Hi, the regional hospital group is preparing a tender for disinfection robots, and I want us in it. The job: at night the robot goes round wards and corridors by itself, takes the lift between floors, treats surfaces with UV light and a fine disinfectant mist, and goes back to its dock. We'd build about 100 a year. It's a mid-priced product, and the tender gives points for repairs that the hospital's own technicians can do with the robot on its wheels.

It shares lifts with beds and trolleys, so keep it within 550 mm wide, 600 mm deep and 1,100 mm high, able to turn on the spot in a 700 mm circle, and no more than 55 kg empty. It carries 6 litres of disinfectant and runs 3.5 hours on a charge. The liquid attacks brass and aluminium, and staff must be able to drain it on the spot. It has to do at least 0.7 m/s, climb 5 degree ramps, and get over a lift floor that stops 10 mm off level (EN 81-20), from rest and full. An emergency stop should take under 200 mm. Surfaces up to 1.5 m ahead of it and behind it need treating. Lamps and mist must go off when somebody comes near, and that can't depend on software. Staff need a touch screen they can use standing, and they will shove the top by hand, say 50 N. Our existing dock has two level contacts, centred 124 and 149 mm above the floor, that meet the middle of the robot's back.

You know our shop: sheet metal and light machine building. There's money for a handful of simple moulds, no hardened steel tools, and two fitters to put these together.

The designer's answer:

**1. What the lift floor and the ward ask**

The pieces add up to 53.4 kg, and I allow 1 kg for the leads. I size for the 55 kg limit, so 61 kg or 598 N with 6 litres aboard. Three cases size the base:
- The 5 degree ramp: 598 × sin 5° = 52 N.
- The 10 mm step, from rest.
- An emergency stop from 0.8 m/s, the speed I set.

The 50 N shove sizes the upper frame.

**2. Where the driven axle goes**

Two driven wheels on one axle turn the robot by their speed difference, with no steering gear. With the axle in the middle, the body's corner arcs are centred 132 mm across and 164 mm along from the turning point. The sweep radius is 211 + 85 + 8 (bumper) = 304 mm, a 608 mm circle. An axle 200 mm further back would sweep 480 mm, a 960 mm circle, and miss the 700 mm target.

A middle axle needs casters at both ends: four, with 75 mm wheels. If the drive wheels were fixed, the front casters on a 10 mm step would lift the axle 10 × 193/350 = 5.5 mm and the drive would hang in the air. So each drive wheel is sprung, with 16 mm of travel down and 10 mm up.

**3. How much weight the springs put on the drive tyres**

Four springs of 2.2 mm wire, 19 mm outside with 14 working coils, have a rate of 3.6 N/mm. Fitted 18.5 mm short, each gives 66.5 N. With about 60 N of unsprung weight the tyres carry 4 × 66.5 + 60 = 326 N.

- The casters keep 272 N when full, the front pair 272 × 193/350 = 150 N. The 115 N pack sits 36 mm ahead of the axle and the liquid about 22 mm behind it, which adds (115 × 36 − 59 × 22)/350 = 8 N and makes 158 N.
- A 37.5 mm radius wheel at a 10 mm step needs 25.5/27.5 of its load as push: 147 N, or friction of 0.45.
- Wire of 2.4 mm would climb more easily, but gives 98 N a spring and 451 N on the tyres. That leaves the empty robot's rear casters (534 − 451) × 157/350 = 37 N, less 115 × 36/350 = 12 N for the pack's place ahead of the axle. With its weight about 270 mm up, a stop at 1.5 m/s² takes 54.4 × 1.5 × 270/350 = 63 N off them, so they would lift.

Each wheel hangs 50 mm outboard of its guides. Two 12 mm shafts and four linear ball bearings per carrier take that: 163 × 50/40/2 = 102 N a bearing, of about 400 N rated. Plain bushes would be cheaper, but at a friction of 0.2 they would hold back 2 × 0.2 × 50/40 = half of the force.

**4. Hub motors against a gearbox**

Bought 160 mm hub motors give 4.7 N m rated and 10 N m peak each.
- Ramp: 52 × 0.08/2 = 2.1 N m.
- Front casters at the step: 5.9 N m.
- Drive tyres at the step: the front casters are up by then and the springs 5.5 mm longer, so 123 N × 38.7 mm = 4.8 N m.

All fit without gears, and 0.8 m/s is only 95 rpm. A milled block and cap clamp each axle on its flats.

**5. A base that opens from both ends**

A 4.76 mm steel plate carries wheels, casters and battery. Six 205 mm posts hold a 3.04 mm aluminium deck above it. Between them the 25.6 V, 52 Ah pack slides out forward on acetal runners. It holds 1,331 Wh; worn to 80% and at 80% discharge it gives 852 Wh. At 230 W, and 10 W kept for brake coils, that is 3.55 hours, where a 40 Ah pack would give 2.7. The pack is 364 mm long, and its handle ends 3 mm behind the front cover.

Computer and wheel driver hang behind the front cover, the power and controller boards behind the rear one. Two stainless charging strips sit at the dock's heights on a screwed service door. The dock must be set to 29.2 V.

**6. Lamps beside the tank, not above it**

The housing round tank and mist chamber ends 843 mm up. A mast with 436 mm lamps on top would reach 1,279 mm, over the limit. So four 21 W ozone-free tubes stand beside the central housing, two in front and two behind, in a bay open at both ends. A stainless reflector backs the front pair, a bright stainless back panel the rear pair. Aluminium would throw back more UV, but the liquid attacks it.

A steel hoop, 30 × 15 × 1.5 mm, bridges the bay and carries the screen, 930 to 973 mm up. A 50 N shove fore and aft at the hoop's top gives 50 × 0.7 = 35 N m at the deck, 17.5 N m a leg. Over a section modulus of 938 mm³ that is 19 MPa. Sideways, with the feet taken as hinges, the corners see the same moment on 607 mm³, or 29 MPa. The feet are the weakest place, at up to 139 MPa in steel that yields at 235.

**7. Constant depth over the mist discs**

Ultrasonic discs need a steady layer of liquid. In the tank's floor they would see about 210 mm when full and none when empty. Instead a pump feeds a small chamber above the tank, where a standpipe holds about 36 mm over four discs and returns the surplus. A blower carries the mist up a riser to two stalks. Tank, chamber and pipes are HDPE and polypropylene; the shelf, the tank clamp and the threaded inserts under the chamber are stainless. A tap under the tank's sump drains it through a hose into a bucket.

**8. People and obstacles**

Six presence sensors have their contacts in series, feeding the relays for lamps and mist directly. Any opening cuts both, and they stay off until re-armed. The stop button cuts drives, lamps and mist.

A laser scanner looks through a slot 274 mm up, seeing ahead between the lamp holders and aft under the module. Nine sonars, two depth cameras, four cliff sensors and two contact edges cover the rest.

**9. Shapes that 100 a year can pay for**

- Plates, housing and brackets: laser-cut and bent sheet, no tooling.
- Suspension blocks: milled aluminium.
- Side skins: 3 mm ABS, vacuum formed with 3 degrees of draft. They are too large for a cheap injection mould.
- Shoulders and crown: ABS in aluminium moulds. One shoulder shape serves front and rear, so its mould makes 200 a year.
- Covers with sensor seats at many angles: sintered PA12, which needs no slides.
- Tank: rotationally moulded HDPE, black to keep lamp light out.
- Mist chamber: turned and welded polypropylene.

That is five simple moulds. Motors, casters, bearings, pack, lamps, ballasts, pump, blower, computer, driver and sensors are bought; the three circuit boards are our own.

**10. Cables**

Each motor lead has a loop for the suspension's travel. Head looms climb inside both arch walls. The module connects by three plugs at the rear. No lead crosses the battery's way out.

**Assembly**

1. Casters, suspension units, skirts and floor electrics onto the base plate; then the posts.
2. Deck with scanner, computer, driver and boards; then the drip tray.
3. Hoop with linings, then crown and screen.
4. Plinth; then the module, built and leak-tested on a bench.
5. Tap, plugs, drawer with the ballasts, and head.
6. Skins, bonded to blocks already screwed to the robot, so holes always meet.
7. Battery, end covers, service door and lamps.

**Service, on its wheels**

- Battery: front cover off, two screws, slide out.
- Power and controller boards: rear cover off. The 15 A fuse: service door only.
- Ballasts and module board: two screws, drawer slides forward.
- Mist discs: rear lamps and filler cap off, tap hose unclipped, mist and camera plugs pulled, six screws out, back panel drawn out under the top cap's lip, then thumb screws.
- Lamp: one screw at its top.
- Sensors in a wheel cover: four screws from outside, cover off.

**Check against the brief**

The model doesn't yet have the brakes, the safety-rated scanner and the thermopile sensors asked for below. What they are for is missed until then, and that holds up its release.

- Size: met, 484 × 536 × 974 mm of 550 × 600 × 1,100. Turning circle: met, 608 of 700 mm.
- Mass: missed. The robot comes to 54.4 kg as drawn, still to be weighed, which leaves 0.6 kg for the brakes, the scanner and the thermopile sensors. They will take more, so weight must come off elsewhere; the steel base plate, at 5 kg, is the first place to look.
- 6 litres: met, the tank's main part alone holds 238 × 112 × 234 mm = 6.2 litres. Draining: met, but a few millimetres stay in the tank and must be rinsed out.
- 3.5 hours: to be tested. The sum gives 4.4 with a new battery and 3.55 with one worn to 80%. That holds only if the brake coils keep within their 10 W, and the safety-rated scanner and the thermopile sensors add no more than 852/3.5 − 240 = 3 W. Otherwise the pack must grow.
- 0.7 m/s: met on the level, 0.8, but not down a 5 degree ramp, where the robot is held to 0.5 so that it can stop in time. That stays open: a 200 mm stop from 0.7 there needs over 61 × 0.7²/0.4 + 52 = 127 N, so the brakes must add to the motors' 117. Ramp: met, 2.1 of 4.7 N m before rolling resistance.
- 10 mm step: to be tested. The casters need friction of 0.45, but a drive tyre standing against the edge needs 0.55. A sill gap or wet floor makes it harder. Should it slip, it needs grippier tyres or larger wheels.
- Emergency stop: to be tested. Rated torque gives 117 N, 1.9 m/s² and 167 mm on the level, which leaves 33 mm, or 41 ms, for the reaction. If that is too short, a top speed of 0.7 leaves 103 ms. Down a 5 degree ramp it gives only (117 − 52)/61 = 1.07 m/s², and 0.8 m/s would take 300 mm. So the controller holds the robot to 0.5 m/s there, which takes 117 mm plus reaction time. Resistor braking fades near standstill, so the brakes must finish the stop, above all on a ramp.
- Surfaces at 1.5 m: dose to be tested, with reflector and back panel in steel. The mist's reach isn't shown either: both nozzles point sideways and 30 degrees forward, so a rear pair may be needed. The side walls shade the flanks, which get light only as the robot turns.
- Cut-off without software: met in the circuit. Coverage close to the robot is to be tested, since a sensor may see only part of a person there. For somebody who keeps still it is missed, as infrared sensors may not see them. Thermopile sensors, which see warmth at rest, must join the chain with contacts of their own; their places are to be worked out, their reach is to be tested, and whether radiators trip them.
- Liquid: tank and chamber met, with stainless inserts under the chamber in place of the usual brass. The service door's four inserts would still come in brass, and mist can settle there, so they must be stainless too. The PA12 splitter in the mist path needs a soak test, and so do the coated aluminium parts. Bare aluminium that mist can reach, such as the ultrasonic driver's case, must be coated or replaced. Since it attacks brass and aluminium, strips, reflector, back panel, tank clamp and lamp spacers are stainless steel, which costs UV dose and warms more when charging; how hot the strips get on the dock is to be tested.
- Screen: met, 930 to 973 mm up, a little below most standing adults' elbows. Shove: met for strength, 139 of 235 MPa, though the robot rocks on its springs. It doesn't tip: 50 × 0.974 = 49 N m, and even sideways over casters turned inward it takes 534 × 0.102 = 54, before the near drive tyre helps.
- Dock heights: met, 124 and 149 mm, but the dock's contacts must reach 5 mm past the bumper, or the strips must stand out further. Service on its wheels: met for battery, computer, driver, boards, lamps and the sensors in the wheel covers; met for the mist unit, as its back panel ends 830 mm up and the top cap's rear lip at 843 − 11 = 832; missed for drive wheels and casters, which need the robot raised. Whether a jack is allowed for the wheels is a question for the hospital group. Moulds: met, five. Assembly time and cost: not costed, and both must be before the tender.
- Lift rides and docking: to be tested. A lift-call radio and a beacon receiver are fitted, but the hospital's lifts and our dock need the counterparts.

Still open on braking: the springs and the forward pack leave the empty robot's rear casters 93 − 12 = 81 N. An emergency stop would take about 90, so the robot nods but doesn't tip (117 × 0.27 = 32 N m, of 534 × 0.157 − 4 = 80), and ordinary braking is held to 1.5 m/s², which takes 63. There is no parking brake, so it creeps on a ramp when off. That can't stay: the hub motors need spring-applied brakes, each holding over 2.1 N m for the 55 kg limit, which staff can release by hand to clear a lift. Whether such hubs fit between carrier and skin must be checked, and what the brakes add to an emergency stop must be worked out, lest it tip. The contact edges have 5 mm of overtravel, enough only at a creep. So backward the robot only creeps, and a safety-rated scanner must hold the drives to a creep when anything ahead is within stopping distance; it costs more and may need a taller slot.

design.py (build123d, millimetres) builds the pieces and their assembly, and ends with product, the parts list, where each made piece names the folder of its shop programs. Its other words: bodies: what moves as one, the first standing still; joins: how the copies of a body hold; joints: a tree, each at 0 in the pose drawn; holds_by: the pair that keeps a setting, or hand, or load; stops: copies that meet at the end of a range; rolls: how it runs on the floor; springs: their two ends; cables: drawn only; order: each copy with the way it comes from, and how far; show: about six seconds of the product at work; along: threaded on before the wire is fixed; carries: the load of its use; yearly: how many are made in a year; spec: the ratings, loads, sizes and flows of such a product; drives: what moves each axis; tools: tool points with their payload. Part 1 of 5:

FILE: design.py
"""Lift-riding disinfection robot: a differential-drive base, an open arch, four UV-C tubes and an ultrasonic mist unit."""

import functools
import math

from build123d import *


SIDES = (-1, 1)
THIN, MEDIUM = 1.52, 1.9  # stock sheet
WALL, DRAFT, LUG_T = 2.5, 0.6, 3  # moulded and printed covers
SEAM = 0.5
CLEAR = {3: 3.4, 4: 4.5, 5: 5.5, 6: 6.6}
CLINCH = {3: (4.2, 6.3, 1.5), 4: (5.4, 7.9, 2), 5: (6.4, 8.7, 2), 6: (8.7, 11, 4)}  # hole, body, height
PILOT = {2.9: 2.3, 3.5: 2.8, 4.2: 3.3}  # for thread-forming screws
THREAD_DEEP = {5: 13, 6: 17}
INSERT = {3: (4, 7), 4: (5, 9)}  # hole and its depth, for heat-set inserts
PASS = {2.9: 3.4, 3.5: 4, 4.2: 4.8}
SEAL_LEAD = 18  # degrees: the lead-in of a bore that an O-ring enters (ISO 3601-2)

# Outer form
HALF_W, HALF_D = 230, 260
FLAT, SIDE_R, NOSE_R, CORNER_R = 60, 520, 900, 85
SKIN_T, SKIN_EDGE_R, SKIN_DRAFT, SKIN_RIM = 3, 8, 3, 13
BAY_X, NOSE_X, WALL_Y = 208, 145, 168
SKIRT_Z, SKIRT_TOP, SKIRT_INSET = 25, 45, 10
PANEL_TOP, SKIN_TOP = 175, 890
HORN_X, HORN_R = 113, 50  # the seam between shoulder and panel turns up at both ends
ARCH_TOP, ARCH_X, ARCH_R, ARCH_UNDER, ARCH_INNER_R = 966, 227.5, 90, 955, 64
SIDE_OUTLINE = [(300, -20, 0), (300, 112, 0), (222, 236, 110), (WALL_Y, 278, 30), (WALL_Y, 430, 600), (118, 850, 200), (82, 975, 0),  # rear edge
                (26, 975, 0), (-WALL_Y, 802, 40), (-WALL_Y, 278, 30), (-222, 236, 110), (-300, 112, 0), (-300, -20, 0)]  # y, z, radius
SHOULDER_X, SHOULDER_Y, SLOT_Z, SLOT_X, SLOT_R = 204.5, 160, 258, 145, 26
SHOULDER_ROOT_R = WALL / 2  # inside, along the rear wall's top and the slot's front edge
SHOULDER_ROWS = [(-266, 156, 212, 156), (-249, 164, 218, 188), (-234, 178, 224, 217), (-217, 198, 233, 240),  # y, half width, z in the middle, z at the side
                 (-198, 212, 244, 255), (-179, 218, 257, 269), (-SHOULDER_Y, 218, 273, 287)]
BLISTER_W, BLISTER_H, BLISTER_Z, BLISTER_X, BLISTER_LEAN = 210, 156, 125, 238, 3.5
BLISTER_SCREWS = [(y, z) for y in (-50, 50) for z in (72, 112)]
BLISTER_SEAT, BLISTER_WELL, COVER_BLOCK = 3, 7, (12, 8)  # the cover's screws go in from outside, into blocks behind the skin
FLANK_SONAR, FLANK_PRESENCE_Z = (70, 160, 12), 176  # y, z, degrees toward the corners; in each wheel cover
FLANK_HOLES = {28: [(sy * (FLANK_SONAR[0] - 2), FLANK_SONAR[1]) for sy in SIDES], 20: [(0, FLANK_PRESENCE_Z)]}  # in the skin behind them

# Chassis
PLATE_T, PLATE_TOP, PLATE_INSET = 4.76, 35, 13
PLATE_Z = PLATE_TOP - PLATE_T
DECK_T, DECK_Z, DECK_W, DECK_D = 3.04, 240, 416, 364
DECK_TOP = DECK_Z + DECK_T
SHOULDER_WALL = [(240, 0), (240, 275), (204, 275), (180, DECK_TOP)]  # x, z: the shoulder's rear wall stands on the deck, and is cut back to pass over the skins' rims
POST_D, POST_L = 16, DECK_Z - PLATE_TOP
POSTS = [(sx * 175, sy * 100) for sx in SIDES for sy in SIDES] + [(-70, -112), (70, 112)]
SKIRT_LUG, SKIN_LUG = (60, 236), (205, 110)
PANEL_PEG, PEG_D, PEG_L, NOSE_LIFT = (78, 235), 6, 6, 8  # a nose, shoulder and panel in one, stands on two pegs and is lifted off them
NOSE_SCREW, EDGE_LEAD, EDGE_PROUD = (100, 229), (37, 39), 8
SKIRT_END, SKIRT_RIB, BRIDGE_X, BRIDGE_SCREW = 101, (17, 39), 210, (207, 92)
DECK_HOLES, DECK_HOLE_D, DECK_COLLAR = [(sx * 86, -60) for sx in SIDES], 24, 12  # beside the pack, with collars that keep a spill out

# Drive wheels and suspension
WHEEL_R, WHEEL_W, TRACK = 80, 45, 360
BUMP, DROOP = 10, 16
AXLE_D, AXLE_FLATS, AXLE_END = 15, 12, 116
GUIDE_X, GUIDE_Y, GUIDE_D, GUIDE_SOCKET = 130, 40, 12, 4
BLOCK_W, BLOCK_L, BLOCK_H, BLOCK_SCREW_Y, BLOCK_SINK = 30, 120, 12, 20, 4
DOWEL_Y, DOWEL_OUT, DOWEL_TIGHT, DOWEL_EASY, DOWEL_SLOT = 53, 4.5, 3.98, 4.02, 6  # two 4 mm dowels set each wheel's toe: the front one in a hole, the rear one in a slot
GUIDE_L = POST_L - 2 * (BLOCK_H - GUIDE_SOCKET)
CARRIER_Z, CARRIER_H, CARRIER_L = 75, 70, 110
CARRIER_TOP = CARRIER_Z + CARRIER_H
CAP_L, CAP_H, CAP_SINK, CAP_SCREW_Y = 56, 10, 3.5, BLOCK_SCREW_Y  # with the block's screws out, a key reaches the axle's through their holes
BEARING_D, BEARING_L, WASHER_T = 21, 30, 2.5  # LM12UU linear ball bearing; M12 washer under each spring
SPRING_Z = CARRIER_TOP + WASHER_T
SPRING_D, SPRING_WIRE, SPRING_COILS, SPRING_FREE, SPRING_L = 19, 2.2, 14, 99, DECK_Z - BLOCK_H - SPRING_Z
RING_D, RING_WALL, RING_H = 21.5, 5, CARRIER_Z - DROOP - PLATE_TOP - BLOCK_H
BUFFER_H = 15
PILLAR_Z = CARRIER_TOP + BUMP + BUFFER_H
PILLAR_L = DECK_Z - BLOCK_H - PILLAR_Z

# Casters
CASTER_X, CASTER_Y, CASTER_H, CASTER_R, TRAIL = 120, 175, 100, 37.5, 18
RACE_Z, RACE_H = CASTER_H - 18, 9
CASTERS = [(sx * CASTER_X, sy * CASTER_Y) for sy in SIDES for sx in SIDES]
CASTER_HOLES = [(sx * 23, sy * 19) for sx in SIDES for sy in SIDES]
SEAT_T, SEAT_W, SEAT_SPAN, SEAT_TONGUE = 2.66, 56, 58, 10  # the tongue carries the caster out beyond the seat's feet
CASTER_SEATS = [(x, y - math.copysign(SEAT_TONGUE, y)) for x, y in CASTERS]
SEAT_HOLES = [(sx * 72, sy * 16) for sx in SIDES for sy in SIDES]

# Battery and electrics
RUNNER_X, RUNNER_W, RUNNER_H, RUNNER_SCREW_Y = 26, 16, 12, (-180, 120)
BATTERY, BATTERY_Y, BATTERY_Z = (112, 364, 170), -36, PLATE_TOP + RUNNER_H  # it slides out at the front, between the caster seats and over the skirt
BATTERY_FRONT, BATTERY_REAR = (BATTERY_Y + sy * BATTERY[1] / 2 for sy in SIDES)
BATTERY_FOOT, BATTERY_SCREW_Y = (76, 22, 3), BATTERY_FRONT - 12
PAD, PAD_T, PAD_FREE, TANK_PAD_X = (80, 24), 6.8, 10, 55
STRAP_X, STRAP_Y, STRAP_W, STRAP_T, STRAP_LEG = 74, 60, 25, 3, BATTERY[0] / 2 + 1  # 25 x 3 flat bar
STRAP_H = BATTERY_Z + BATTERY[2] + PAD_T - PLATE_TOP
UNIT_SIZE, UNIT_CENTRE, UNIT_HOLES = (84, 120), (103, 174), [(sx * 35, sy * 55) for sx in SIDES for sy in SIDES]  # computer and wheel driver, either side of the pack's way
RACK_Y, RACK_Z, RACK_HALF, RACK_LIP, RACK_SCREW = 152, 118, 160, 180, (30, 167)
RACK_SLOT, RACK_SLOT_X, NUT_WAY = (112, 12), 80, 10
BAY_CENTRE, BOARD_SIZE, BOARD_HOLES = (74, 168), (140, 90), [(sx * 65, sy * 40) for sx in SIDES for sy in SIDES]
BOARD_T, BOARD_CORNER, STANDOFF_L, DUCT_Z = 1.6, 3, 10, 224
POWER_PLUGS = {"supply": (45, -28), "module": (-48, -28), "logic": (-44, 27), "presence 2": (-20, 27), "presence 1": (-6, 27), "stop": (10.5, 27), "contactor": (24.5, 27),
               "head": (34, 27), "computer": (44, 27), "presence 3": (-32, 38), "presence 4": (-47, 38)}
CONTROLLER_PLUGS = {"logic": (-44, 27), "driver": (-18.5, 27), "sonar 1": (-3.5, 27), "sonar 2": (10.5, 27), "cliff 1": (24, 27), "cliff 2": (38, 27),
                    "front edge": (-52, -28), "rear edge": (-42, -28), "pack": (-31, -28), "dock": (-19, -28), "cliff 4": (-7, -28),
                    "sonar 4": (6, -28), "sonar 5": (20, -28), "sonar 3": (34, -28), "cliff 3": (47, -28),
                    "sonar 6": (42, 14), "sonar 7": (57, 14), "sonar 8": (42, -14), "sonar 9": (57, -14)}
MODULE_PLUGS = {"supply": (42, 30), "mist": (38, -30), "ballast 1": (-48, 32), "ballast 2": (-33, 32), "ballast 3": (-18, 32), "ballast 4": (-3, 32)}
COMPUTER_PORTS = {"network": (24, -36, 16, 14), "lidar": (0, -24, 14, 7), "radio": (0, -4, 14, 7), "CAN": (24, -12, 12, 8), "12 V": (24, 8, 12, 8),
                  "head": (-24, -36, 16, 16), "camera": (-24, -14, 14, 7), "head camera": (-24, 6, 14, 7)}  # head: HDMI over USB
DRIVER_PORTS = {"supply": (-17, -32, 22, 10), "left": (-20, -12, 26, 10), "right": (20, -12, 26, 10), "CAN": (-26, 8, 14, 8), "control": (-4, 8, 16, 8)}
COMPUTER_H, DRIVER_H = 40, 31
LIDAR_Y, LIDAR_D, LIDAR_HOLES = -127, 56, [(sx * 16, sy * 16) for sx in SIDES for sy in SIDES]
SCAN_Z, SCAN_WINDOW = 274, (168, 16)  # it sees ahead from lamp holder to lamp holder, and aft under the plinth
RADIO_Y, RADIO_EAR = 20, 38
CONTACTOR, CONTACTOR_AT, CONTACTOR_EAR = (44, 44, 48), (-14, 202), 30
PACK_SOCKET, PACK_SOCKET_EAR, PACK_TONGUE, PACK_TONGUE_Z = (24, 40, 56), 27, (26, 22, 12), 70
PACK_SOCKET_Y = BATTERY_REAR + SEAM + PACK_SOCKET[0] / 2
FUSE_HOLDER, FUSE_AT, FUSE_EAR = (16, 36, 30), (30, 200), 24
STRIP_L, STRIP_W, STRIP_T, STRIP_SCREW, STRIP_THREAD, STRIP_Z, STRIP_Y = 90, 10, 10, 30, 7, (124, 149), HALF_D - 7
LUG_THREAD, LUG_RING, LUG_BARREL = 8, 0.8, (-7, 12)
DOOR_X, DOOR_Z, DOOR_R, DOOR_LAP, DOOR_SCREW_X, DOOR_PAD = 88, (56, 169), 8, 8, 80, 4
DOOR_SCREWS, DOOR_SEAT_Y = [(sx * DOOR_SCREW_X, z) for sx in SIDES for z in (DOOR_Z[0] + DOOR_LAP, DOOR_Z[1] - DOOR_LAP)], HALF_D - 7
SWITCH_X, SWITCH_Z, SWITCH_D, SWITCH_Y, SWITCH_WELL = 46, 90, 22, HALF_D - 12, 42  # main switch on the left, service socket on the right
SONAR_D, SONAR_SEAT, FRONT_SONAR, REAR_SONARS = 16, 8, (113, 273), [(-120, 110), (120, 110), (0, 99)]
SONAR_SEAT_D, SONAR_PROUD = SONAR_D + 6, 1
BARREL_D, BARREL_L, DOCK_EYE_Z = 10, 12, 75  # cliff sensors and dock receiver
FRONT_CLIFF, REAR_CLIFF = (135, 273, 8, 28), (128, 150, 20, 30)  # x, z, degrees outward and down: they meet the floor 510 and 310 beyond the casters, outside the wheel tracks
PRESENCE_D, FRONT_PRESENCE = 12, (92, 276, 15)  # x, z, degrees outward: low, below the lamps and far from the mist
BAND_Y, BAND_X, BAND_SCREW, BAND_RIB, SHOULDER_SCREW = SHOULDER_Y - 1.5, 150, (62, 146), (10, 10), (118, 171)

# Drip tray
TRAY_X, TRAY_Y, TRAY_RIM, TRAY_SCREW = 126, (76, BAND_Y), 266, (134, 136)  # its rim stays under the scanner's plane
DRAIN_AT, DRAIN_D, DRAIN_BORE, DRAIN_SPIGOT, DRAIN_HOLE = (-82, 98), 24, 19, 22, 38

# Arch
HOOP_Y, HOOP_W, HOOP_H, HOOP_WALL, HOOP_R = 45, 30, 15, 1.5, 68  # 30 x 15 steel tube
HOOP_X, HOOP_Z, HOOP_FOOT_Z = 218.5, 932.5, 252
LINING_X = HOOP_X - HOOP_H / 2 - MEDIUM
FOOT_T, FOOT_W, FOOT_TOP = 3.04, 60, 305
FOOT_HOLES = [(x, HOOP_Y + y) for x in (170, 190) for y in (-18, 18)]
LINING_ROOT = 276
LINING_FEET = [(194, y) for y in (-135, -15, 135)]
LINING_SCREW_Z, LEG_SCREW_Z, LINER_SCREW_Z = (350, 640), (450, 750), 820
HOOP_SCREW_Z = (*LINING_SCREW_Z, *LEG_SCREW_Z, LINER_SCREW_Z)
BLOCK_Y, BLOCK_Z, FOOT_BLOCK_H, WALL_BLOCK_PILOT = 104, (410, 510, 780), 25, 12.5
LINER_W, LINER_Z, LINER_UNDER, LINER_R, CROWN_SCREW_X, SLEEVE_D = 70, 800, 910, 22, 135, 8
LEG_Z, LEG_SPACER = 402, 8
LINER_X = LINING_X - LEG_SPACER - THIN
RAIL_X, RAIL_Y, RAIL_Z = 163, (-164, 4), (578, 623)
RAIL_SCREW_Y, RAIL_SCREW_Z, BRACKET_SCREW_Y, BRACKET_X = (-130, -30), 605, (-120, -60), 198
RAIL_MID = (RAIL_X + LINING_X) / 2

# Head
SCREEN_Y, SCREEN_Z, SCREEN_TILT, BEZEL_T, BEZEL_W, GLASS_T = -54, 927, 20, 14, 6, 3
FRAME_WALL, SCREEN_LEAD, SCREEN_LEAD_D = 2, (0, 15), 20
FRAME_ROOT_R, RIM_ROOT_R, WELL_CORNER = 1, 0.6, 2  # inside corners of the panel's well, and the tighter ones beside the glass and under the rim
BEZEL = [(107, 0, 8), (127, 92, 20), (103, 142, 14)]  # half outline on the screen's plane: x, up the slope, radius
DISPLAY, DISPLAY_AT, TAPE_T = (165, 100, 6), 70, 0.5  # 7 inch panel
MICROPHONE, MICROPHONE_AT = (10, 3), 127
TUB_X, TUB_Y, TUB_Z, TUB_R, TUB_SCREW_X, TUB_REST_X = 88, (-28, 125), 899, 8, 55, 70
STOP_Z = 928  # 22 mm panel hole
PRESENCE_Z = 910  # rear pair
JUNCTION, JUNCTION_AT, JUNCTION_WAYS = (40, 16, 10), (60, -14), (-14, -4, 6, 14)
SPEAKER_AT, SPEAKER_D = (-48, 92), 36
HEAD_BOARD_Y, HEAD_BOARD_SCREW, HEAD_BOARD_UP = 13, 32, 8
HEAD_CAMERA_Z, HEAD_CAMERA_LEAD = 905, (-36, 906)  # under the screen; it looks level, for table tops, rails and barrier arms

# Disinfection module
PLINTH_X, PLINTH_Y, PLINTH_Z, PLINTH_TOP = 204, (-160, 90), 286, 380
PLINTH_FLOOR = PLINTH_Z + THIN
SEATS, PINS, PIN_D = [(sx * 120, y) for sx in SIDES for y in (-100, 65)], [(-170, -50), (170, -50)], 6
PIN_L, SEAT_L = 8, PLINTH_Z - DECK_TOP
LEDGE_SCREWS = [(sx * 192, y) for sx in SIDES for y in (-140, 70)]
SOCKET_D, SOCKET_NOSE, WALL_SOCKET = 16, 12, (170, 345)  # in the plinth's rear wall: supply on the left, mist unit on the right
PLUG_D, PLUG_L, PLUG_ELBOW, PLUG_ARM = 21, 58, 30, 44  # M16 cable plugs, straight and angled
CAMERA_SOCKET_AT, GLAND_AT, GLAND_D, GLAND_H = (-146, 108), (-WALL_SOCKET[0], 140), 12, 22  # in the deck, reached from the rear
LOOM_HOLE_D, BACK_LOOM, FRONT_LOOM = 24, (120, 405), (-110, 815)
CAMERA, CAMERA_Y, CAMERA_TILT, CAMERA_SCREW = (90, 16, 20), -120, 45, 22  # behind the top cap's lip, it sees the floor from 100 ahead of the bumper
CAMERA_LEG, CAMERA_DOWN, CAMERA_STUD_Y = 22, 12, -150
BALLASTS, BALLAST_EAR = [(x, 16) for x in (-72, -24, 24, 72)], 55
MODULE_BOARD_Y = -100
DRAWER_X, DRAWER_TOP, DRAWER_FLOOR = 126, 365, PLINTH_FLOOR + THIN  # its front is the plinth's, between the lamp holders
DRAWER_SIDE, DRAWER_RIB, DRAWER_BACK, DRAWER_SCREW, PUSH_HOLE = 113, 14, (94, 30), (50, 302), 18
HOUSING_X, HOUSING_Y, CAP_TOP = 137, (-45, 85), 843
CAP_UNDER = CAP_TOP - THIN
FLANGE_X, FOOT_SCREW_Y, CAP_SCREW_FRONT, HOOD_SCREW_Y = 146.5, (-15, 60), -15, (34, 56)
BACK_SCREW_Y, BACK_SCREW_Z = 77, (420, 610, 800)
REFLECTOR_T, REFLECTOR_Z, REFLECTOR_SCREW = 0.76, (395, 770), (64, 505)
CAP_X, CAP_Y, CAP_LIP, CAP_CHEEK, CAP_SIDE = 161, (-197, 130), 11, 40, 22
HOOD_X, HOOD_Y, HOOD_Z, HOOD_TOP = 170, (24, 100), 812, 876
LAMP_D, LAMP_L, LAMP_Z, LAMP_BASE = 19, 436, 356, 16  # single-ended T6 tube, G10q base
LAMP_OUT, GROMMET_D = 16, 10
LAMPS = [(sx * 146, PLINTH_Y[0] - LAMP_OUT) for sx in SIDES] + [(sx * 108, PLINTH_Y[1] + LAMP_OUT) for sx in SIDES]  # rear pair
HOLDER_D, HOLDER_Z, HOLDER_TIP, HOLDER_SCREW_Z, HOLDER_CABLE_Z, SOCKET_H = 36, (284, 372), 268, (298, 328), 313, 20
HOLDER_SEAT, HOLDER_WAY, HOLDER_FLOOR, HOLDER_STEP, HOLDER_LEAD = 24.2, 16, 292, (14, 364), 12
HOLDER_TIP_D, HOLDER_TIP_R = 10, 8
HOLDER_WEEP = 3
LAMP_CAP_D, LAMP_CAP_Z, LAMP_CAP_BORE = 26, (768, 806), 20.5
CUSHION_T, CUSHION_FREE = 4, 6  # foam between tube and cap
LAMP_CAP_DEEP = LAMP_Z + LAMP_L + CUSHION_T - LAMP_CAP_Z[0]
STALK_D, STALK_BORE, STALK_RISE, STALK_SWEEP, STALK_FROM, STALK_TO = 18, 12, 21, 30, 30, 162
NOZZLE_D, NOZZLE_L, NOZZLE_BORE, NOZZLE_TAPER = 20, 24, 10, 5
STALK_NECK, STALK_NECK_D, STALK_PITCH, STALK_GROOVE, STALK_GROOVE_D = 14, 16, 1, 8, 15.8  # M16 x 1
NOZZLE_DEEP, NOZZLE_MOUTH = 17.5, (16.5, 2.5)
STALK_SOCKET_D, STALK_SOCKET_L, STALK_LEAD = STALK_D + 0.2, 18, 2  # in the splitter
STALK_L = STALK_TO - STALK_FROM - NOZZLE_L + STALK_NECK
RISER_Y, RISER_D, RISER_WALL, STALK_ROOT_Z = -12, 32, 2, 847
SPLITTER_SCREWS, SPLITTER_GROOVE = [(x, RISER_Y + y) for x, y in ((-16, 15), (16, 15), (0, -22))], -12
RISER_SEAT_D, RISER_SEAT_L, RISER_MOUTH, RISER_GAP = 28.6, 20, (30.2, 3), 4
OUTLET_D, OUTLET_L, OUTLET_ROOT, OUTLET_BORE = 27.4, 20, 23.8, 20  # the splitter's spigot floats 0.6 all round on a 23 x 3 O-ring

# Tank and mist chamber
TANK_X, TANK_Y, TANK_TOP, TANK_WALL, TANK_R, TANK_CORNER, NOSE_ROOT = 122, (-40, 78), 620, 3, 12, 16, 4
NOSE_W, NOSE_END, NOSE_Z, NECK_Y, NECK_D, NECK_PITCH, NECK_TOP = 86, 160, 555, 117, 50, 3, 642
SUMP_W, SUMP_END, SUMP_H, SENDER_AT = 66, 152, 44, (75, 45)
BOSS_D, BOSS_T, BOSS_L, BOSS_BORE, BOSS_THREAD, TAP_SEAL = 38, 4, 14, 12, (20.955, 1.814), (2, 1.6)  # G1/2; the flat seal free and squeezed
TAP_Y, TAP_BORE, TAP_SEAT, TAP_AXIS, TAP_L, TAP_BARB, TAP_TURN = 118, 8, 18, 34, 54, (14, 32), -12
TAP_HOSE_D, TAP_HOSE_BORE, TAP_HOSE_R, TAP_HOSE_TOP, STOW_Z, CLIP_T = 17, 12, 40, 700, (470, 640), 0.6  # stowed, it ends above the liquid; let down, it reaches a bucket behind the robot
TAP_WAY = Vector(math.cos(math.radians(TAP_TURN)), math.sin(math.radians(TAP_TURN)))
TAP_HOSE_AT, BACK_Y = Vector(0, TAP_Y) + TAP_WAY * (TAP_BARB[1] + TAP_HOSE_R), HOUSING_Y[1] + 2 * THIN
CLAMP_Y, CLAMP_W, CLAMP_RIB, CLAMP_SCREW, CLAMP_SCREW_Z = -20, 40, 14, 8, 646
SHELF_TOP, SHELF_Y, SHELF_SCREW_Y, SHELF_SCREW_Z = 680, (-38, 72), (-20, 44), 694
CHAMBER_Y, CHAMBER_D, CHAMBER_WALL, FLOOR_T, SPIGOT_H, CHAMBER_L = 20, 110, 3, 16, 6, 95
CHAMBER_TOP = SHELF_TOP + FLOOR_T - SPIGOT_H + CHAMBER_L
LID_PLUG, LID_T, LID_SCREW_DOWN, FAN_AT, FAN_HOLE, FAN_H = 18, 6, 5, 20, 16, 15
FAN_BORE, LID_PILOT, FLOOR_PILOT, RISER_SINK, DISC_WINDOW = 36, 12, 12.5, 10, 18
FAN_HOLES = [(sx * FAN_HOLE, FAN_AT + sx * FAN_HOLE) for sx in SIDES]
DISCS, DISC_D, DISC_H, DISC_UP, POOL = [(sx * 22, sy * 22) for sx in SIDES for sy in SIDES], 25, 8, 5, 35
FLOOR_SCREWS, FLOAT_X, FLOAT_STEM, FLOAT_SEAL = [(44, 0), (0, 44), (0, -44)], -40, 17, 1.2
DISC_CLAMP, DISC_CLAMPS, SHELF_WINDOW = (24, 70, 4), [(x, 0) for x, _ in DISCS[::2]], 72
PIPE_D, PIPE_WALL, PIPE_Z, PIPE_WEEP = 16, 2, 400, 2
PUMP_X, PUMP_EAR, FEED_Z, HOSE_D, HOSE_BORE = -100, 24, 746, 10, 6
ATOMISER_X, ATOMISER_EAR, SHELF_HOLE = 84, 42, (117, 20)


def slab(x0, x1, y0, y1, z0, z1):
    """A box between two corners."""
    return Solid.make_box(abs(x1 - x0), abs(y1 - y0), abs(z1 - z0), Plane((min(x0, x1), min(y0, y1), min(z0, z1))))


def rod(start, way, d, length):
    """A cylinder from a point along a direction."""
    return Solid.make_cylinder(d / 2, length, Plane(start, z_dir=way))


def at(point, way=(0, 0, 1)):
    """The place of a part whose own z axis points that way."""
    return Location(Plane(point, z_dir=way))


UP, DOWN, FORE, AFT, RIGHT, LEFT = (0, 0, 1), (0, 0, -1), (0, -1, 0), (0, 1, 0), (1, 0, 0), (-1, 0, 0)


def outline(corners):
    """A polygon of (u, v) or (u, v, radius) corners."""
    turning = sum(a[0] * b[1] - b[0] * a[1] for a, b in zip(corners, corners[1:] + corners[:1]))
    with BuildSketch() as sketch:
        Polygon(*[c[:2] for c in (corners if turning > 0 else corners[::-1])], align=None)
        for u, v, radius in (c for c in corners if len(c) > 2 and c[2]):
            fillet(sketch.vertices().sort_by_distance((u, v, 0))[0], radius)
    return sketch.sketch


def slot(length, width):
    """A strip with round ends."""
    with BuildSketch() as sketch:
        SlotOverall(length, width)
    return sketch.sketch


def rounded(width, height, radius):
    """A rectangle with round corners."""
    with BuildSketch() as sketch:
        RectangleRounded(width, height, radius)
    return sketch.sketch


def folded(path, t, radius=None):
    """The section of a bent sheet: path is one face, and the metal lies to its left."""
    points, radius = [Vector(p) for p in path], radius or t
    ways = [(b - a).normalized() for a, b in zip(points, points[1:])]
    near, far = [], []
    for point, a, b in zip(points, ways[:1] + ways, ways + ways[-1:]):
        shift = Vector(-a.Y - b.Y, a.X + b.X) * (t / (1 + a.dot(b)))
        turn = a.cross(b).Z
        radii = (0, 0) if abs(turn) < 1e-9 else (radius + t, radius) if turn > 0 else (radius, radius + t)
        near.append((point.X, point.Y, radii[0]))
        far.append((point.X + shift.X, point.Y + shift.Y, radii[1]))
    return outline(near + far[::-1])


def along_y(sketch, y0, y1):
    """An (x, z) sketch extruded from y0 to y1."""
    return Solid.extrude((Plane.XZ.offset(-y0) * sketch).face(), (0, y1 - y0, 0))


def along_x(sketch, x0, x1):
    """A (y, z) sketch extruded from x0 to x1."""
    return Solid.extrude((Plane.YZ.offset(x0) * sketch).face(), (x1 - x0, 0, 0))


def along_z(sketch, z0, z1):
    """An (x, y) sketch extruded from z0 to z1."""
    return Solid.extrude((Plane.XY.offset(z0) * sketch).face(), (0, 0, z1 - z0))


def patch(x0, x1, y0, y1):
    """A rectangle between two corners."""
    return outline([(x0, y0), (x1, y0), (x1, y1), (x0, y1)])


def drafted(sketch, z0, z1, true_at=None, angle=DRAFT):
    """An (x, y) sketch extruded upward with mould draft; it has its drawn size at z0, or at the height given."""
    with BuildPart() as column:
        with BuildSketch(Plane.XY.offset(z0)):
            add(sketch)
            if true_at:
                offset(amount=(true_at - z0) * math.tan(math.radians(angle)), kind=Kind.INTERSECTION)
        extrude(amount=z1 - z0, taper=angle)
    return column.part


def peg(start, way, d, length, angle=DRAFT):
    """A rod with mould draft."""
    return Solid.make_cone(d / 2, d / 2 - length * math.tan(math.radians(angle)), length, Plane(start, z_dir=way))


def turned(*corners):
    """A solid of revolution about z through (radius, z) corners."""
    return Solid.revolve((Plane.XZ * outline(list(corners))).face(), 360, Axis.Z)


@functools.cache
def plan(inset=0):
    """The body seen from above: crowned sides and ends, joined by round corners."""
    side, nose = Vector(HALF_W - SIDE_R, FLAT), Vector(0, HALF_D - NOSE_R)
    to_side, to_nose, apart = SIDE_R - CORNER_R, NOSE_R - CORNER_R, (nose - side).length
    run, way = (to_side**2 - to_nose**2 + apart**2) / (2 * apart), (nose - side).normalized()
    corner = side + way * run + Vector(-way.Y, way.X) * math.sqrt(to_side**2 - run**2)
    p, q = side + (corner - side).normalized() * (SIDE_R - inset), nose + (corner - nose).normalized() * (NOSE_R - inset)
    with BuildSketch() as sketch:
        with BuildLine():
            for sx in SIDES:
                Line((sx * (HALF_W - inset), -sx * FLAT), (sx * (HALF_W - inset), sx * FLAT))
                ThreePointArc((sx * q.X, sx * q.Y), (0, sx * (HALF_D - inset)), (-sx * q.X, sx * q.Y))
                for sy in SIDES:
                    RadiusArc((sx * (HALF_W - inset), sy * FLAT), (sx * p.X, sy * p.Y), -sx * sy * (SIDE_R - inset))
                    RadiusArc((sx * p.X, sy * p.Y), (sx * q.X, sy * q.Y), -sx * sy * (CORNER_R - inset))
        make_face()
    return sketch.sketch


def nose_y(x):
    """How far the front and the rear face stand from the middle at x."""
    return HALF_D - NOSE_R + math.sqrt(NOSE_R**2 - x**2)


@functools.cache
def side_view(inset=0):
    """The side wall's outline in (y, z)."""
    with BuildSketch() as sketch:
        add(outline(SIDE_OUTLINE))
        if inset:
            offset(amount=-inset, kind=Kind.INTERSECTION)
    return sketch.sketch


def on_rim(shape, sketch, plane=Plane.XY):
    """The edges of a shape that lie on the walls of a sketch's prism."""
    wire = sketch.wire()
    flat = lambda p: Vector(plane.to_local_coords(p).X, plane.to_local_coords(p).Y)
    return ShapeList(e for e in shape.edges() if all(wire.distance_to(flat(e @ t)) < 0.01 for t in (0.2, 0.7)) and (flat(e @ 0) - flat(e @ 0.5)).length > 0.01)


@functools.cache
def side_body(inset=0):
    """The right side wall as a solid; at the skin's thickness inside, it is the forming tool."""
    root = NOSE_X - 15
    with BuildPart() as body:
        extrude(Plane.YZ.offset(root) * side_view(inset - (BAY_X - root) * math.tan(math.radians(SKIN_DRAFT))), amount=110, taper=SKIN_DRAFT)
        add(along_z(plan(inset), 10, 930), mode=Mode.INTERSECT)
        fillet(on_rim(body.part, plan(inset)).filter_by_position(Axis.Z, 100, 929), SKIN_EDGE_R - inset)
    return body.part


SCREEN = Plane((0, SCREEN_Y, SCREEN_Z), x_dir=RIGHT, z_dir=(0, -math.sin(math.radians(SCREEN_TILT)), math.cos(math.radians(SCREEN_TILT))))


def gaze(sx, sy, outward, down=0):
    """A direction to the front or the rear, turned so many degrees outward and down."""
    outward, down = math.radians(outward), math.radians(down)
    return Vector(sx * math.sin(outward) * math.cos(down), sy * math.cos(outward) * math.cos(down), -math.sin(down))


def blister_x(z):
    """How far the right wheel cover's leaning face stands from the middle at z."""
    return BLISTER_X - (z - BLISTER_Z) * math.tan(math.radians(BLISTER_LEAN))


# Each sensor's face and the way it looks, front pair first
CLIFFS = [(Vector(sx * x, sy * y, z), gaze(sx, sy, outward, down))
          for sy, y, (x, z, outward, down) in ((-1, BAND_Y + 3, FRONT_CLIFF), (1, nose_y(REAR_CLIFF[0]) + 4, REAR_CLIFF)) for sx in SIDES]
PRESENCE = [(Vector(sx * FRONT_PRESENCE[0], -BAND_Y - 2.5, FRONT_PRESENCE[1]), gaze(sx, -1, FRONT_PRESENCE[2])) for sx in SIDES]
PRESENCE += [(Vector(sx * (TUB_X - TUB_R), TUB_Y[1] - TUB_R, PRESENCE_Z) + way * (TUB_R + 1), way) for sx in SIDES for way in [gaze(sx, 1, 45)]]
PRESENCE += [(Vector(sx * (blister_x(FLANK_PRESENCE_Z) + 1), 0, FLANK_PRESENCE_Z), gaze(sx, 1, 90, -BLISTER_LEAN)) for sx in SIDES]
FLANK_SONARS = [(Vector(sx * (blister_x(z) + 3), sy * y, z), gaze(sx, sy, 90 - splay)) for y, z, splay in [FLANK_SONAR] for sx in SIDES for sy in SIDES]
DOCK_EYE = (Vector(0, HALF_D + 1, DOCK_EYE_Z), Vector(AFT))


def collars(sensors, d, length=BARREL_L):
    """The collars round these sensors, and their bores."""
    return [rod(point, -way, d + 4.5, length) for point, way in sensors], [rod(point, -way, d + 0.3, length + 6) for point, way in sensors]


def sonar_y(x):
    """The face of a rear sonar's seat, which stands proud of the curved panel all round."""
    return nose_y(max(abs(x) - SONAR_SEAT_D / 2, 0)) + SONAR_PROUD


def sonar_seats(points):
    """Flat seats for sonars in the rear face, and their holes."""
    return ([rod((x, sonar_y(x), z), FORE, d, SONAR_SEAT) for x, z in points] for d in (SONAR_SEAT_D, SONAR_D + 0.4))


# Covers
def make_right_skin():
    with BuildPart() as skin:
        add(side_body())
        add(side_body(SKIN_T), mode=Mode.SUBTRACT)
        add(slab(NOSE_X, 300, -300, 300, SKIRT_TOP + SEAM, SKIN_TOP), mode=Mode.INTERSECT)
        add(along_z(plan(SKIN_RIM), PANEL_TOP, 1000) & slab(0, BAY_X, -300, 300, 0, 1000), mode=Mode.SUBTRACT)  # trimmed rim
        add([rod((HALF_W + 1, y, z), LEFT, CLEAR[4], 6) for y, z in BLISTER_SCREWS], mode=Mode.SUBTRACT)
        add([rod((HALF_W + 1, y, z), LEFT, d, 6) for d, points in FLANK_HOLES.items() for y, z in points], mode=Mode.SUBTRACT)
    return skin.part


def make_left_skin():
    with BuildPart() as skin:
        add(mirror(make_right_skin(), Plane.YZ, mode=Mode.PRIVATE))
    return skin.part


def make_wheel_cover():
    lean = math.radians(BLISTER_LEAN)
    face = Plane((BLISTER_X, 0, BLISTER_Z), x_dir=AFT, z_dir=(math.cos(lean), 0, math.sin(lean)))

    def dish(inset):
        with BuildPart() as body:
            with BuildSketch(face.offset(-20)):
                RectangleRounded(BLISTER_W - 2 * inset, BLISTER_H - 2 * inset, 55 - inset)
            extrude(amount=20 - inset, taper=15)
            fillet(body.faces().sort_by(Axis(face.origin, face.z_dir))[-1].edges(), 8 - inset)
        return body.part

    with BuildPart() as cover:
        add(dish(0))
        add(dish(2), mode=Mode.SUBTRACT)
        add(along_z(plan(-0.2), 0, 300), mode=Mode.SUBTRACT)
        for y, z in BLISTER_SCREWS:  # bosses, with wells for the screws' heads
            add(rod((HALF_W, y, z), RIGHT, BLISTER_WELL + 4, 20) & dish(1))
            add([rod((HALF_W, y, z), RIGHT, PASS[2.9], 20), rod((HALF_W + BLISTER_SEAT, y, z), RIGHT, BLISTER_WELL, 20)], mode=Mode.SUBTRACT)
        for seats, holes in (collars(FLANK_SONARS[2:], SONAR_D, SONAR_SEAT), collars(PRESENCE[5:], PRESENCE_D)):
            add(seats)
            add(holes, mode=Mode.SUBTRACT)
    return cover.part


@functools.cache
def shoulder_body(inset=0):
    """The shoulder as a solid; at the wall's thickness inside, it is the mould's core."""
    def section(y, half, middle, side):
        top = [(half * k / 5, y, middle + (side - middle) * (k / 5) ** 4 - 1.3 * inset) for k in range(-5, 6)]
        return Wire([Edge.make_spline([Vector(p) for p in top]), *Wire.make_polygon([top[-1], (half, y, 100), (-half, y, 100), top[0]], close=False).edges()])

    notch = SLOT_X + SLOT_R + inset
    with BuildPart() as body:
        add(Solid.make_loft([section(*row) for row in SHOULDER_ROWS]))
        add(peg((0, NOSE_R - HALF_D, PANEL_TOP - 20), UP, 2 * (NOSE_R - inset) + 0.4, 200), mode=Mode.INTERSECT)
        fillet(body.edges().filter_by_position(Axis.Z, 190, 230).sort_by(SortBy.LENGTH)[-1], 9 - inset)
        add(along_y(outline([(-notch, SLOT_Z - inset, SLOT_R + inset), (notch, SLOT_Z - inset, SLOT_R + inset), (notch, 320), (-notch, 320)]), -300, 0), mode=Mode.SUBTRACT)
        add(drafted(patch(-300, 300, -300, -SHOULDER_Y - inset - 0.2), 0, 400, DECK_TOP), mode=Mode.INTERSECT)
        ridge = body.faces().sort_by_distance((0, -SHOULDER_Y, DECK_TOP))[0].edges().filter_by_position(Axis.Z, DECK_TOP, 300)
        fillet(ridge if inset else ridge.filter_by_position(Axis.X, -notch, notch), SHOULDER_ROOT_R + WALL - inset)
        if inset:
            fillet(body.faces().sort_by_distance((0, -SHOULDER_Y - 10, SLOT_Z))[0].edges().sort_by(Axis.Y)[0], SHOULDER_ROOT_R)
    return body.part


def under_seam(up):
    """All under the panel's upper edge, raised by so much."""
    low, reach = PANEL_TOP + up, NOSE_X - HORN_X
    high = low + HORN_R - math.sqrt(HORN_R**2 - reach**2)
    with BuildSketch() as sketch:
        with BuildLine():
            Polyline((-NOSE_X, high), (-300, high), (-300, 0), (0, 0))
            TangentArc((-HORN_X, low), (-NOSE_X, high), tangent=(-1, 0))
            Line((-HORN_X, low), (0, low))
            mirror(about=Plane.YZ)
        make_face()
    return along_y(sketch.sketch, -300, 0)


UNDER_SHOULDER = [under_seam(SEAM), along_y(outline([(sx * x, z) for sx in SIDES for x, z in SHOULDER_WALL[::sx]]), -SHOULDER_Y - 5, 0)]


def make_shoulder():
    foot = PANEL_TOP + SEAM
    between_skins = drafted(plan(SKIN_RIM + SEAM), foot - 1, 300) & drafted(patch(-SHOULDER_X, SHOULDER_X, -300, 0), foot - 1, 300, DECK_TOP)
    with BuildPart() as shoulder:
        add(shoulder_body())
        add(shoulder_body(WALL), mode=Mode.SUBTRACT)
        add(between_skins + drafted(patch(SEAM - NOSE_X, NOSE_X - SEAM, -300, -200), foot - 1, 300), mode=Mode.INTERSECT)
        add(UNDER_SHOULDER, mode=Mode.SUBTRACT)
        for sx in SIDES:  # bosses on the deck, screwed from the slot, and bosses for the panel
            x, y = sx * SHOULDER_SCREW[0], -SHOULDER_SCREW[1]
            add(peg((x, y, DECK_TOP), UP, 9, SLOT_Z - DECK_TOP - 1, -DRAFT))
            add(peg((x, y, SLOT_Z), DOWN, CLEAR[4], SLOT_Z - DECK_TOP, -DRAFT), mode=Mode.SUBTRACT)
            x, y = sx * NOSE_SCREW[0], -NOSE_SCREW[1]
            add((peg((x, y, foot), UP, 8, 60, -DRAFT) + drafted(patch(x - 0.6, x + 0.6, -HALF_D, y), foot, 240, angle=-DRAFT)) & shoulder_body(1))
            add(peg((x, y, foot), UP, PILOT[4.2] + 0.2, 48), mode=Mode.SUBTRACT)
    return shoulder.part


@functools.cache
def make_front_panel():
    with BuildPart() as panel:
        add(along_z(plan(), SKIRT_TOP + SEAM, DECK_Z) & under_seam(0))
        add(along_z(plan(WALL), 0, 300), mode=Mode.SUBTRACT)
        add(slab(SEAM - NOSE_X, NOSE_X - SEAM, -300, 0, 0, 300), mode=Mode.INTERSECT)
        for sx in SIDES:  # pegs and lugs
            x, y, r = sx * PANEL_PEG[0], -PANEL_PEG[1], PEG_D / 2
            add(Pos(x, y, SKIRT_TOP) * turned((0, -PEG_L), (r - 1, -PEG_L), (r, 1.5 - PEG_L), (r, 0), (6, 0), (6, 16), (0, 16)))
            add(slab(x - 4, x + 4, y, 1.5 - nose_y(x), SKIRT_TOP + SEAM, SKIRT_TOP + 16))
            x, y = sx * NOSE_SCREW[0], -NOSE_SCREW[1]
            add([rod((x, y, PANEL_TOP - 4), UP, 11, 4 + SEAM), slab(x - 5, x + 5, y, 1.5 - nose_y(x), PANEL_TOP - 4, PANEL_TOP)])
            add(rod((x, y, PANEL_TOP - 4), UP, PASS[4.2], 5), mode=Mode.SUBTRACT)
    return panel.part


def doorway(grow, radius):
    """The service door's outline, grown by so much, as a prism through the rear face."""
    low, top = DOOR_Z
    return along_y(Pos(0, (low + top) / 2) * rounded(2 * (DOOR_X + grow), top - low + 2 * grow, radius), HALF_D - 20, HALF_D + 10)


def make_rear_panel():
    """A frame round the service door, which lies in its rebate."""
    with BuildPart() as panel:
        add(mirror(make_front_panel(), Plane.XZ, mode=Mode.PRIVATE))
        add((along_z(plan(1), 0, 300) - along_z(plan(2 * WALL + SEAM), 0, 300)) & doorway(4, DOOR_R + 4))
        add([doorway(SEAM, DOOR_R + SEAM) - along_z(plan(WALL + SEAM), 0, 300), doorway(-DOOR_LAP, DOOR_R)], mode=Mode.SUBTRACT)
        add([rod((x, DOOR_SEAT_Y, z), AFT, 10, 10) for x, z in DOOR_SCREWS], mode=Mode.SUBTRACT)
        add([rod((x, DOOR_SEAT_Y, z), FORE, 11, INSERT[3][1] + 2) for x, z in DOOR_SCREWS])
        add([rod((x, DOOR_SEAT_Y, z), FORE, *INSERT[3]) for x, z in DOOR_SCREWS], mode=Mode.SUBTRACT)
        for seats, holes in (sonar_seats(REAR_SONARS[:2]), collars(CLIFFS[2:], BARREL_D)):
            add(seats)
            add(holes, mode=Mode.SUBTRACT)
    return panel.part


def make_service_door():
    """Screwed on from outside; the contactor and the base's fuses lie behind it. For the boards, the whole rear nose comes off."""
    with BuildPart() as door:
        add((along_z(plan(), 0, 300) - along_z(plan(WALL), 0, 300)) & doorway(0, DOOR_R))
        add([rod((x, DOOR_SEAT_Y, z), AFT, 9, DOOR_PAD) for x, z in DOOR_SCREWS])
        add([rod((x, DOOR_SEAT_Y, z), AFT, CLEAR[3], DOOR_PAD) for x, z in DOOR_SCREWS], mode=Mode.SUBTRACT)
        for z in STRIP_Z:  # insulating seat of each charging strip
            add(along_y(Pos(0, z) * slot(STRIP_L + 10, STRIP_W + 10), STRIP_Y - 3, HALF_D + 2))
            add(along_y(Pos(0, z) * slot(STRIP_L + 0.6, STRIP_W + 0.6), STRIP_Y, HALF_D + 2), mode=Mode.SUBTRACT)
            add([rod((sx * STRIP_SCREW, HALF_D, z), FORE, CLEAR[3], 10) for sx in SIDES], mode=Mode.SUBTRACT)
            add(along_y(Pos(LUG_BARREL[0] / 2, z) * slot(18, 9), STRIP_Y - 3, STRIP_Y), mode=Mode.SUBTRACT)  # the lug bears on the strip itself
        for sx in SIDES:  # the wells keep knob and socket behind the contact edge
            x = sx * SWITCH_X
            add(rod((x, SWITCH_Y - 4, SWITCH_Z), AFT, SWITCH_WELL + 2 * WALL, HALF_D - SWITCH_Y + 4))
            add([rod((x, SWITCH_Y, SWITCH_Z), AFT, SWITCH_WELL, 20), rod((x, SWITCH_Y, SWITCH_Z), FORE, SWITCH_D + 0.4, 4)], mode=Mode.SUBTRACT)
        for seats, holes in (sonar_seats(REAR_SONARS[2:]), collars([DOCK_EYE], BARREL_D)):
            add(seats)
            add(holes, mode=Mode.SUBTRACT)
    return door.part

@functools.cache
def skirt_ring():
    """The skirt all round the base plate: a wall with a lip under the skins and a rib inside."""
    with BuildPart() as ring:
        add(along_z(plan(SKIRT_INSET), SKIRT_Z, SKIRT_TOP))
        add(along_z(plan(SKIN_T + SEAM), SKIRT_TOP - 2, SKIRT_TOP))
        add([along_z(plan(SKIRT_INSET + WALL), 0, SKIRT_RIB[1]), along_z(plan(SKIRT_RIB[0]), 0, 100)], mode=Mode.SUBTRACT)
    return ring.part


def make_skirt():
    with BuildPart() as skirt:
        add(skirt_ring())
        for sx in SIDES:  # lugs on the base plate, with the holes for a panel's pegs
            (x, y), (peg_x, peg_y), (side_x, side_y) = SKIRT_LUG, PANEL_PEG, SKIN_LUG
            for reach in ((sx * (x - 7), sx * (peg_x + 7), 7 - peg_y, -HALF_D), (sx * (side_x - 7), sx * HALF_W, -side_y - 7, 7 - side_y)):
                add(slab(*reach, PLATE_TOP, SKIRT_TOP) & along_z(plan(SKIRT_INSET + 1), 0, 100))
            holes = ((x, y, PILOT[4.2]), (peg_x, peg_y, PEG_D + 0.6), (side_x, side_y, PASS[4.2]))
            add([rod((sx * x, -y, PLATE_TOP), UP, d, SKIRT_TOP - PLATE_TOP) for x, y, d in holes], mode=Mode.SUBTRACT)
        add(rod((EDGE_LEAD[0], -HALF_D, EDGE_LEAD[1]), AFT, 5, 20), mode=Mode.SUBTRACT)
        add(slab(-300, 300, -SKIRT_END, 300, 0, 100), mode=Mode.SUBTRACT)
    return skirt.part


def make_skirt_bridge():
    """The skirt beside a drive wheel; with it off, the wheel slides out sideways."""
    (x, y), half = BRIDGE_SCREW, SKIRT_END - SEAM
    with BuildPart() as bridge:
        add(skirt_ring())
        beam = [slab(BRIDGE_X, HALF_W, -half, half, PLATE_TOP, SKIRT_TOP), *(slab(x - 7, HALF_W, sy * (y - 8), sy * half, PLATE_TOP, SKIRT_TOP) for sy in SIDES)]
        add([part & along_z(plan(SKIRT_INSET + 1), 0, 100) for part in beam])  # beam and lugs
        add(slab(0, 300, -half, half, 0, 100), mode=Mode.INTERSECT)
        add([rod((x, sy * y, PLATE_TOP), UP, PILOT[4.2], 10) for sy in SIDES], mode=Mode.SUBTRACT)
    return bridge.part


def make_sensor_band():
    with BuildPart() as band:
        add(slab(-BAND_X, BAND_X, -BAND_Y, WALL - BAND_Y, DECK_TOP, PLINTH_Z - SEAM))
        add(along_y(Pos(0, SCAN_Z) * slot(*SCAN_WINDOW), -BAND_Y, WALL - BAND_Y), mode=Mode.SUBTRACT)  # the scanner's window
        add(slab(-BAND_X, BAND_X, -BAND_Y, BAND_RIB[0] - BAND_Y, DECK_TOP, DECK_TOP + BAND_RIB[1]))  # a rib holds the sensors' aim
        add(rod((0, LIDAR_Y, DECK_TOP), UP, LIDAR_D + 1, BAND_RIB[1]), mode=Mode.SUBTRACT)
        for sx in SIDES:  # collars and feet
            add(rod((sx * FRONT_SONAR[0], -BAND_Y, FRONT_SONAR[1]), AFT, SONAR_SEAT_D, SONAR_SEAT))
            add(rod((sx * FRONT_SONAR[0], -BAND_Y, FRONT_SONAR[1]), AFT, SONAR_D + 0.4, SONAR_SEAT), mode=Mode.SUBTRACT)
            x, y = sx * BAND_SCREW[0], -BAND_SCREW[1]
            add(slab(x - 6, x + 6, 1 - BAND_Y, y + 6, DECK_TOP, DECK_TOP + 14))
            add(rod((x, y, DECK_TOP), UP, PILOT[3.5], 12), mode=Mode.SUBTRACT)
        for seats, holes in (collars(CLIFFS[:2], BARREL_D), collars(PRESENCE[:2], PRESENCE_D)):
            add(seats)
            add(holes, mode=Mode.SUBTRACT)
    return band.part


def make_drip_tray():
    """Lies on the deck under filler and tap, and leads their drips through a hose to the floor."""
    (front, rear), r = TRAY_Y, DRAIN_BORE / 2
    with BuildPart() as tray:
        with BuildSketch(Plane.XY.offset(DECK_TOP)):
            with Locations((0, (front + rear) / 2)):
                RectangleRounded(2 * TRAY_X, rear - front, 8)
        extrude(amount=TRAY_RIM - DECK_TOP)
        offset(amount=-WALL, openings=tray.faces().sort_by(Axis.Z)[-1])
        for x, y in TRAY_SCREWS:  # ears
            add(slab(math.copysign(TRAY_X - 1, x), math.copysign(abs(x) + 6, x), y - 7, y + 7, DECK_TOP, DECK_TOP + LUG_T))
            add(rod((x, y, DECK_TOP), UP, CLEAR[4], LUG_T), mode=Mode.SUBTRACT)
        add(rod((*POSTS[-1], DECK_TOP), UP, 17, 7))  # a dome over the post's screw
        add(rod((*POSTS[-1], DECK_TOP), UP, 12, 7 - WALL), mode=Mode.SUBTRACT)
        add(at((*DRAIN_AT, DECK_TOP), DOWN) * turned((0, 0), (r, 0), (r, DRAIN_SPIGOT - 4), (r + 0.5, DRAIN_SPIGOT - 4), (r - 0.3, DRAIN_SPIGOT), (0, DRAIN_SPIGOT)))  # barbed spigot
        add(rod((*DRAIN_AT, DECK_TOP + WALL), DOWN, DRAIN_BORE - 3, DRAIN_SPIGOT + WALL), mode=Mode.SUBTRACT)
    return tray.part


def arch_view(half, top, radius, inset=0, bottom=SKIN_TOP - 60):
    """An arch in (x, z) with round upper corners."""
    return outline([(inset - half, bottom), (half - inset, bottom), (half - inset, top - inset, radius - inset), (inset - half, top - inset, radius - inset)])


@functools.cache
def bezel(inset=0, slope=0, corner=0):
    """The screen's frame: on the screen's plane or, given its slope, as seen from above. No corner is tighter than the radius given."""
    with BuildSketch() as sketch:
        add(outline([(sx * x, y * math.cos(math.radians(slope)), max(r, inset + corner) if corner else r) for sx in SIDES for x, y, r in BEZEL[::sx]]))
        if inset:
            offset(amount=-inset)
    return sketch.sketch


def layer(top, bottom):
    """What lies between two depths under the screen's face."""
    return SCREEN * slab(-200, 200, -100, 250, -bottom, -top)


def frame(inset, angle=DRAFT, corner=0):
    """The frame's outline as an upright, drafted column."""
    return Pos(0, SCREEN_Y) * drafted(bezel(inset, SCREEN_TILT, corner), SKIN_TOP - 10, 1000, HOOP_Z + 18, angle)


def seat(inset, deep, radius, corner=0):
    """A drafted pocket in the frame, rounded where its wall meets its floor."""
    with BuildPart() as pocket:
        add(frame(inset, -DRAFT, corner) & layer(-40, deep))
        fillet(pocket.faces().filter_by(SCREEN).sort_by(Axis.Z)[0].edges(), radius)
    return pocket.part


def mouth(shape, deep):
    """The edges round the opening of a pocket that begins so deep under the screen's face."""
    ledge = shape.faces().filter_by(SCREEN).filter_by(lambda f: abs(SCREEN.to_local_coords(f.center()).Z + deep) < 0.01).sort_by(SortBy.AREA)[-1]
    return ledge.inner_wires()[0].edges()


@functools.cache
def arch_top(inset=0):
    front = arch_view(ARCH_X, ARCH_TOP, ARCH_R, inset)
    with BuildPart() as body:
        add(along_y(front, -200, 200))
        add(along_x(side_view(inset + 0.5), -300, 300) & slab(-300, 300, -200, 200, SKIN_TOP - 10, 1000), mode=Mode.INTERSECT)
        fillet(on_rim(body.part, front, Plane.XZ).filter_by_position(Axis.Z, SKIN_TOP - 9, 1000), 6 - inset)
    return body.part


@functools.cache
def crown_body(inside=False):
    """The arch's top with the screen's frame sunk into it, as a solid down to the skins; its inside is the mould's core."""
    wall = FRAME_WALL * inside
    with BuildPart() as head:
        add(frame(wall) & layer(wall, 200))
        fillet(head.faces().sort_by(Axis.Z)[-1].edges(), 3 - wall)
    with BuildPart() as body:
        add(arch_top(WALL * inside))
        add(frame(3.5 - 2.5 * wall / FRAME_WALL, -DRAFT) & layer(-40, wall), mode=Mode.SUBTRACT)
        add(head.part)
        add(seat(BEZEL_W - wall, GLASS_T + TAPE_T + wall, RIM_ROOT_R + wall / 2), mode=Mode.SUBTRACT)  # seats of glass and panel
        add(seat(BEZEL_W + 7 - wall, BEZEL_T - FRAME_WALL + wall, FRAME_ROOT_R + wall, WELL_CORNER + wall), mode=Mode.SUBTRACT)
        fillet(mouth(body.part, GLASS_T + TAPE_T + wall), FRAME_ROOT_R)
        if inside:
            fillet(mouth(body.part, wall), RIM_ROOT_R)
    return body.part


def under_crown():
    """The arch's opening, and all under the crown's lower edge."""
    return (along_y(arch_view(BAY_X, ARCH_UNDER, ARCH_INNER_R), -200, 200) - (frame(0) & layer(-40, BEZEL_T))) + slab(-300, 300, -200, 200, SKIN_TOP - 60, SKIN_TOP + SEAM)


def make_crown():
    with BuildPart() as crown:
        add(crown_body())
        add([crown_body(True), under_crown()], mode=Mode.SUBTRACT)
        add(rod((*SCREEN_LEAD, HOOP_Z - 10), UP, SCREEN_LEAD_D, 50), mode=Mode.SUBTRACT)  # way for the screen's lead
        for sx in SIDES:  # bosses on the hoop
            foot = (sx * CROWN_SCREW_X, HOOP_Y, HOOP_Z + HOOP_H / 2)
            add(peg(foot, UP, 8, ARCH_TOP - 1 - foot[2], -DRAFT))
            add(peg(foot, UP, PILOT[4.2] + 0.1, ARCH_TOP - WALL - foot[2]), mode=Mode.SUBTRACT)
    return crown.part


def make_leg_liner():
    half = LINER_W / 2
    with BuildPart() as liner:
        add(along_z(folded([(LINING_X - 0.3, half), (LINER_X, half), (LINER_X, -half), (LINING_X - 0.3, -half)], THIN), LEG_Z, LINER_Z - SEAM))
        add([rod((LINER_X, 0, z), RIGHT, PASS[4.2], THIN) for z in LEG_SCREW_Z], mode=Mode.SUBTRACT)
    return liner.part


def make_right_liner():
    half, under = LINER_W / 2, HOOP_Z - HOOP_H / 2
    with BuildPart() as liner:
        add(along_y(arch_view(BAY_X, ARCH_UNDER, ARCH_INNER_R, 0.4, LINER_Z), -half, half))
        add(along_y(arch_view(LINER_X, LINER_UNDER, LINER_R, 0, 0), -half, half), mode=Mode.SUBTRACT)
        add(slab(-300, TUB_X + SEAM, -half, half, 0, 1000), mode=Mode.SUBTRACT)
        add(slab(0, 300, 2 - half, half - 2, LINER_Z + 2, 1000) - along_y(arch_view(LINER_X, LINER_UNDER, LINER_R, -2, 0), -half, half), mode=Mode.SUBTRACT)
        add(rod((LINER_X + 1, 0, LINER_SCREW_Z), RIGHT, 13, LINING_X - LINER_X - 1))  # screw wells
        add([rod((LINER_X, 0, LINER_SCREW_Z), RIGHT, d, deep) for d, deep in ((9, LINING_X - LINER_X - 3), (PASS[4.2], 20))], mode=Mode.SUBTRACT)
        add(Pos(0, -HOOP_Y) * (frame(-SEAM) & layer(-40, BEZEL_T + SEAM)), mode=Mode.SUBTRACT)
        add(rod((CROWN_SCREW_X, 0, LINER_UNDER + 1), UP, 13, under - LINER_UNDER - 1))
        add([rod((CROWN_SCREW_X, 0, LINER_UNDER), UP, 9, under - LINER_UNDER - 4), rod((CROWN_SCREW_X, 0, LINER_UNDER), UP, PASS[4.2], 20)], mode=Mode.SUBTRACT)
    return liner.part


def make_left_liner():
    with BuildPart() as liner:
        add(mirror(make_right_liner(), Plane.YZ, mode=Mode.PRIVATE))
    return liner.part
